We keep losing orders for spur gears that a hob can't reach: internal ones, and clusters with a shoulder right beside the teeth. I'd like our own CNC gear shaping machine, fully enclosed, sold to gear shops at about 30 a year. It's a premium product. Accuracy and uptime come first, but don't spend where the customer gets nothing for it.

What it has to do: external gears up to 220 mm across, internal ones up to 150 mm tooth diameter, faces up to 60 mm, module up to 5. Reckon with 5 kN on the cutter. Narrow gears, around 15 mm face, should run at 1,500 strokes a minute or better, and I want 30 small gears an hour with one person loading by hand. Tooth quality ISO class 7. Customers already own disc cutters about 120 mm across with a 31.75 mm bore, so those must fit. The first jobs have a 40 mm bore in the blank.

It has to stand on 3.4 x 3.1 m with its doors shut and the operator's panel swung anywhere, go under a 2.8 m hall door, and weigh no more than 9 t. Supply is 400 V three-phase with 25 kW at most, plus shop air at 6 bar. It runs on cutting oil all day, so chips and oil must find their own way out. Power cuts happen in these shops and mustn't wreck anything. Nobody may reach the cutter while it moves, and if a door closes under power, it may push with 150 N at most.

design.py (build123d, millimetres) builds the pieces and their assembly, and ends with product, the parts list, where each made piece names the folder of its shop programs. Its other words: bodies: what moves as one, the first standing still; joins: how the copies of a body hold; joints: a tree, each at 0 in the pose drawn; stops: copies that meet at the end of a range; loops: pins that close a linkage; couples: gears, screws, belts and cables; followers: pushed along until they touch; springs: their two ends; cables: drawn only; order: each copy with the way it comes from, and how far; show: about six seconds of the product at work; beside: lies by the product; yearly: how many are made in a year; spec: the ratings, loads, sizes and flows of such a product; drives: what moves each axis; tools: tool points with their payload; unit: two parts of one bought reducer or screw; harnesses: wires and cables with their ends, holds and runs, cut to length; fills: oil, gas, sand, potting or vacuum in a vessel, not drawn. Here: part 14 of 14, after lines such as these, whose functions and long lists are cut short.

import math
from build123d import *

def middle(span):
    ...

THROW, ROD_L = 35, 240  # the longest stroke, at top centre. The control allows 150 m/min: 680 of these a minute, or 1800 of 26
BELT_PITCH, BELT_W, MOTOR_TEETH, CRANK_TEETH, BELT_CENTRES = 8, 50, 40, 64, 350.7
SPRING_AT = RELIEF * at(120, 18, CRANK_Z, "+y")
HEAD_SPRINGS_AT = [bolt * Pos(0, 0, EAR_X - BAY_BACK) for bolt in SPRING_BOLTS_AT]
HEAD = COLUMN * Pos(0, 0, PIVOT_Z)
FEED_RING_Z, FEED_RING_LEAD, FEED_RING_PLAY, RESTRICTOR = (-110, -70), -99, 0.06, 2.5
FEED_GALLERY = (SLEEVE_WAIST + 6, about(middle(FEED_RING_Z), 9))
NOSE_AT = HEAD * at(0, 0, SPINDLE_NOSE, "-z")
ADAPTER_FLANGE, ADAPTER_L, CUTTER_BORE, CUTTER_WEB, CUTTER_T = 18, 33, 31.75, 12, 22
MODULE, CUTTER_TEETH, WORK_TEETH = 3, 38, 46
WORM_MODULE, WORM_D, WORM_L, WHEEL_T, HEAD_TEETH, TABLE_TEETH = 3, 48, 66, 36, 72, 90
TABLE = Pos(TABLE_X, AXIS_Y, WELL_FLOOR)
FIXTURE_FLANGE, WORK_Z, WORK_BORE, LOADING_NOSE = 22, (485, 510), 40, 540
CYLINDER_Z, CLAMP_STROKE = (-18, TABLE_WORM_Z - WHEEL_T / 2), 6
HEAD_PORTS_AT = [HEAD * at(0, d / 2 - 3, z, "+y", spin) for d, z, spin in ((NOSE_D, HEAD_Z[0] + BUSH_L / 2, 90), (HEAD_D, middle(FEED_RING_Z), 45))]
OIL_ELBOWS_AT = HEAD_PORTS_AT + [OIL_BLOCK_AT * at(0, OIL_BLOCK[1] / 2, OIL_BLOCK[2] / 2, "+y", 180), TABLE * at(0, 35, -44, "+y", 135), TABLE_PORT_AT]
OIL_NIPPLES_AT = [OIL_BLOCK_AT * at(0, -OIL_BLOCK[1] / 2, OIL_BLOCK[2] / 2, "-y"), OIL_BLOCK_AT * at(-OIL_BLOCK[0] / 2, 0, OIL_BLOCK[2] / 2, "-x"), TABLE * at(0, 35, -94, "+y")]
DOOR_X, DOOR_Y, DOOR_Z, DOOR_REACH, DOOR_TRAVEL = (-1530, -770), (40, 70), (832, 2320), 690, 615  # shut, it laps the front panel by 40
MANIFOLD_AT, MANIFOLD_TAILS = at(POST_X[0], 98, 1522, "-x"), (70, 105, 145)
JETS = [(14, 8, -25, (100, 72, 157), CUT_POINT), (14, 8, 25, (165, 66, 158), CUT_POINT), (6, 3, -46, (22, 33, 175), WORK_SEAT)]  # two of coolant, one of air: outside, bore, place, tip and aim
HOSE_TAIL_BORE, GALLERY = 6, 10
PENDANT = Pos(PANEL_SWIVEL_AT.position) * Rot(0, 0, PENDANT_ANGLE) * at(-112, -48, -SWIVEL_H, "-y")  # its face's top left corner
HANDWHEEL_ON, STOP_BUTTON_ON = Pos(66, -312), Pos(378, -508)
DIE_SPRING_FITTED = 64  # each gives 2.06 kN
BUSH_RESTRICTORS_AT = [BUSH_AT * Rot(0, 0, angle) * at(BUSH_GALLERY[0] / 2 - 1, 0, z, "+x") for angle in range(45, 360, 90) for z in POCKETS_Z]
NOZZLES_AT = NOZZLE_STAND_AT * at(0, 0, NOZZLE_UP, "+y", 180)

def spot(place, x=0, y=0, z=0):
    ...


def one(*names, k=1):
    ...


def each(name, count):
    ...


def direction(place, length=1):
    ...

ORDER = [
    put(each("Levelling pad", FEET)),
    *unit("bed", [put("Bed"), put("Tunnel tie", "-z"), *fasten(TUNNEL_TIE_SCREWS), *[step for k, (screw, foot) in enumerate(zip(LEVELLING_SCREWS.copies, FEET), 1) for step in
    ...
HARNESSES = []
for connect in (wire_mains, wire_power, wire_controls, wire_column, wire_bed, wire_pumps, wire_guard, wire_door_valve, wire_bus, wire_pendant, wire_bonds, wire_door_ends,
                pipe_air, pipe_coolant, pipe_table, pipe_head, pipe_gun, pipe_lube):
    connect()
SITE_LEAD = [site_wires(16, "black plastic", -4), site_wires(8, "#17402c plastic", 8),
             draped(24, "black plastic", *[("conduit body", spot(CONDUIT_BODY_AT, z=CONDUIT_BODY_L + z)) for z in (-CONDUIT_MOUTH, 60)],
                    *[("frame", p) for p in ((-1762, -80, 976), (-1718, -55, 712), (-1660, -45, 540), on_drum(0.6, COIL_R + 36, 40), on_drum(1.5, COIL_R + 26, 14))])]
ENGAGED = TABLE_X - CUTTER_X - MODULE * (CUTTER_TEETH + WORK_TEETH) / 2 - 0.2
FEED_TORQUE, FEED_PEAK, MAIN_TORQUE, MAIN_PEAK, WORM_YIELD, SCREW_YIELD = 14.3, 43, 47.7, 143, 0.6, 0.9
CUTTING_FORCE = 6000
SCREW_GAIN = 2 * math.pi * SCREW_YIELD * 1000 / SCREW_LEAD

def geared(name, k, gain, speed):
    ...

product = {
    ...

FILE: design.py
    "springs": [{"copy": copy, "from": [body, spot(place)], "to": ["column", spot(place, z=DIE_SPRING_FITTED)]}
                for copy, body, place in zip(each("Relief spring", 3), ("relief shaft", "head", "head"), [SPRING_AT, *HEAD_SPRINGS_AT])],
    "drives": [  # above its rated speed a motor gives its power, not its torque
        geared("radial feed", 3, SCREW_GAIN, 167),
        geared("cutter rotation", 1, HEAD_TEETH * WORM_YIELD, 166),
        geared("table", 2, TABLE_TEETH * WORM_YIELD, 200),
        {"joint": "crank", "by": one("Main motor case", "Main motor shaft"), "rated": int(MAIN_TORQUE * CRANK_TEETH / MOTOR_TEETH), "peak": int(MAIN_PEAK * CRANK_TEETH / MOTOR_TEETH),
         "speed": 1800 * 6, "brake": True},
        {"joint": "work clamp", "by": one("Clamp cylinder", "Clamp piston"), "rated": 11000, "peak": 11000, "speed": 30, "brake": False},
        {"joint": "door", "by": one("Door cylinder", "Door carriage"), "rated": 120, "peak": 120, "speed": 400, "brake": False},
    ],
    "tools": [{"on": "Fixture-1", "at": spot(TABLE, z=WORK_Z[0]), "payload_kg": 100}, {"on": "Cutter adapter-1", "at": spot(NOSE_AT, z=ADAPTER_L), "payload_kg": 5}],
    "fills": [{"in": "Coolant tank-1", "of": "mineral oil", "litres": 150}, {"in": "Oil tank-1", "of": "mineral oil", "litres": 55}],
    "beside": ["Cylinder cover-1"],
    "cables": SITE_LEAD,
    "harnesses": [harness.words() for harness in HARNESSES],
    "order": ORDER,
    "show": [
        {"move": {"radial feed": ENGAGED - 10, "crank": 360}, "seconds": 1},
        {"move": {"radial feed": ENGAGED, "crank": 1080, "cutter rotation": WORK_TEETH, "table": -CUTTER_TEETH}, "seconds": 1.2, "steady": True},
        {"move": {"crank": 2520, "cutter rotation": 3 * WORK_TEETH, "table": -3 * CUTTER_TEETH}, "seconds": 2.4, "steady": True},
        {"move": {"radial feed": 0, "work clamp": CLAMP_STROKE}, "seconds": 0.7},
        {"move": {"door": DOOR_TRAVEL, "work clamp": 0}, "seconds": 1.6},
    ],
    "spec": {"grams": 7700000, "volts": 400, "watts": 22000, "size": [None, 2540, None],
             "mates": [["Drive bracket-1", "servo 130 input"], ["Motor bell-1", "servo 130 input"], ["Motor plate-1", "servo 180 input"], ["Nut bracket-1", "nut housing 40"],
                       ["Tail bracket-1", "housing seat 6206"], ["Worm-1", "shaft seat 7206"], ["Crank pulley-1", "keyed hub 50"], ["Motor pulley-1", "keyed hub 42"],
                       ["Pendant case-1", "22 hole", spot(PENDANT * STOP_BUTTON_ON), direction(PENDANT)], ["Cutter adapter-1", "shaper cutter arbor 31.75"]],
             "flows": [{"of": fluid, "bar": bar, "in": inlet, "out": outlet, "bore": bore} for fluid, bar, inlet, outlet, bore in (
                 *[("oil", 35, spot(OIL_NIPPLES_AT[0], z=-18), spot(port, z=-18), 7) for port in (OIL_NIPPLES_AT[1], OIL_ELBOWS_AT[2])],
                 ("oil", 35, spot(HEAD_PORTS_AT[0], z=-15), spot(BUSH_RESTRICTORS_AT[0], z=2), RESTRICTOR),
                 ("oil", 35, spot(HEAD_PORTS_AT[1], z=-15), spot(HEAD, 0, FEED_GALLERY[0] / 2 - 1, middle(FEED_RING_Z)), 3),
                 ("oil", 2, spot(MANIFOLD_AT, 0, 40, 30), spot(MANIFOLD_AT, -52, 0, MANIFOLD_TAILS[0]), HOSE_TAIL_BORE),
                 ("oil", 2, spot(NOZZLES_AT, 0, 30, 14), spot(NOZZLES_AT, *JETS[0][3]), HOSE_TAIL_BORE),
                 ("air", 3, spot(NOZZLES_AT, -53, 0, 20), spot(NOZZLES_AT, *JETS[2][3]), JETS[2][1]))],
             "work": [{"drive": "crank", "by": "motor", "out": "stroke", "travel": 2 * THROW, "newtons": CUTTING_FORCE, "rated": MAIN_PEAK * 1000 * CRANK_TEETH / MOTOR_TEETH}],
             "loads": [{"on": "Cutter adapter-1", "newtons": CUTTING_FORCE, "way": [0, 0, 1], "at": spot(NOSE_AT, z=ADAPTER_L)},
                       {"on": "Fixture-1", "newtons": CUTTING_FORCE, "way": [0, 0, -1], "at": spot(TABLE, -50, 0, WORK_Z[0])}]},
}
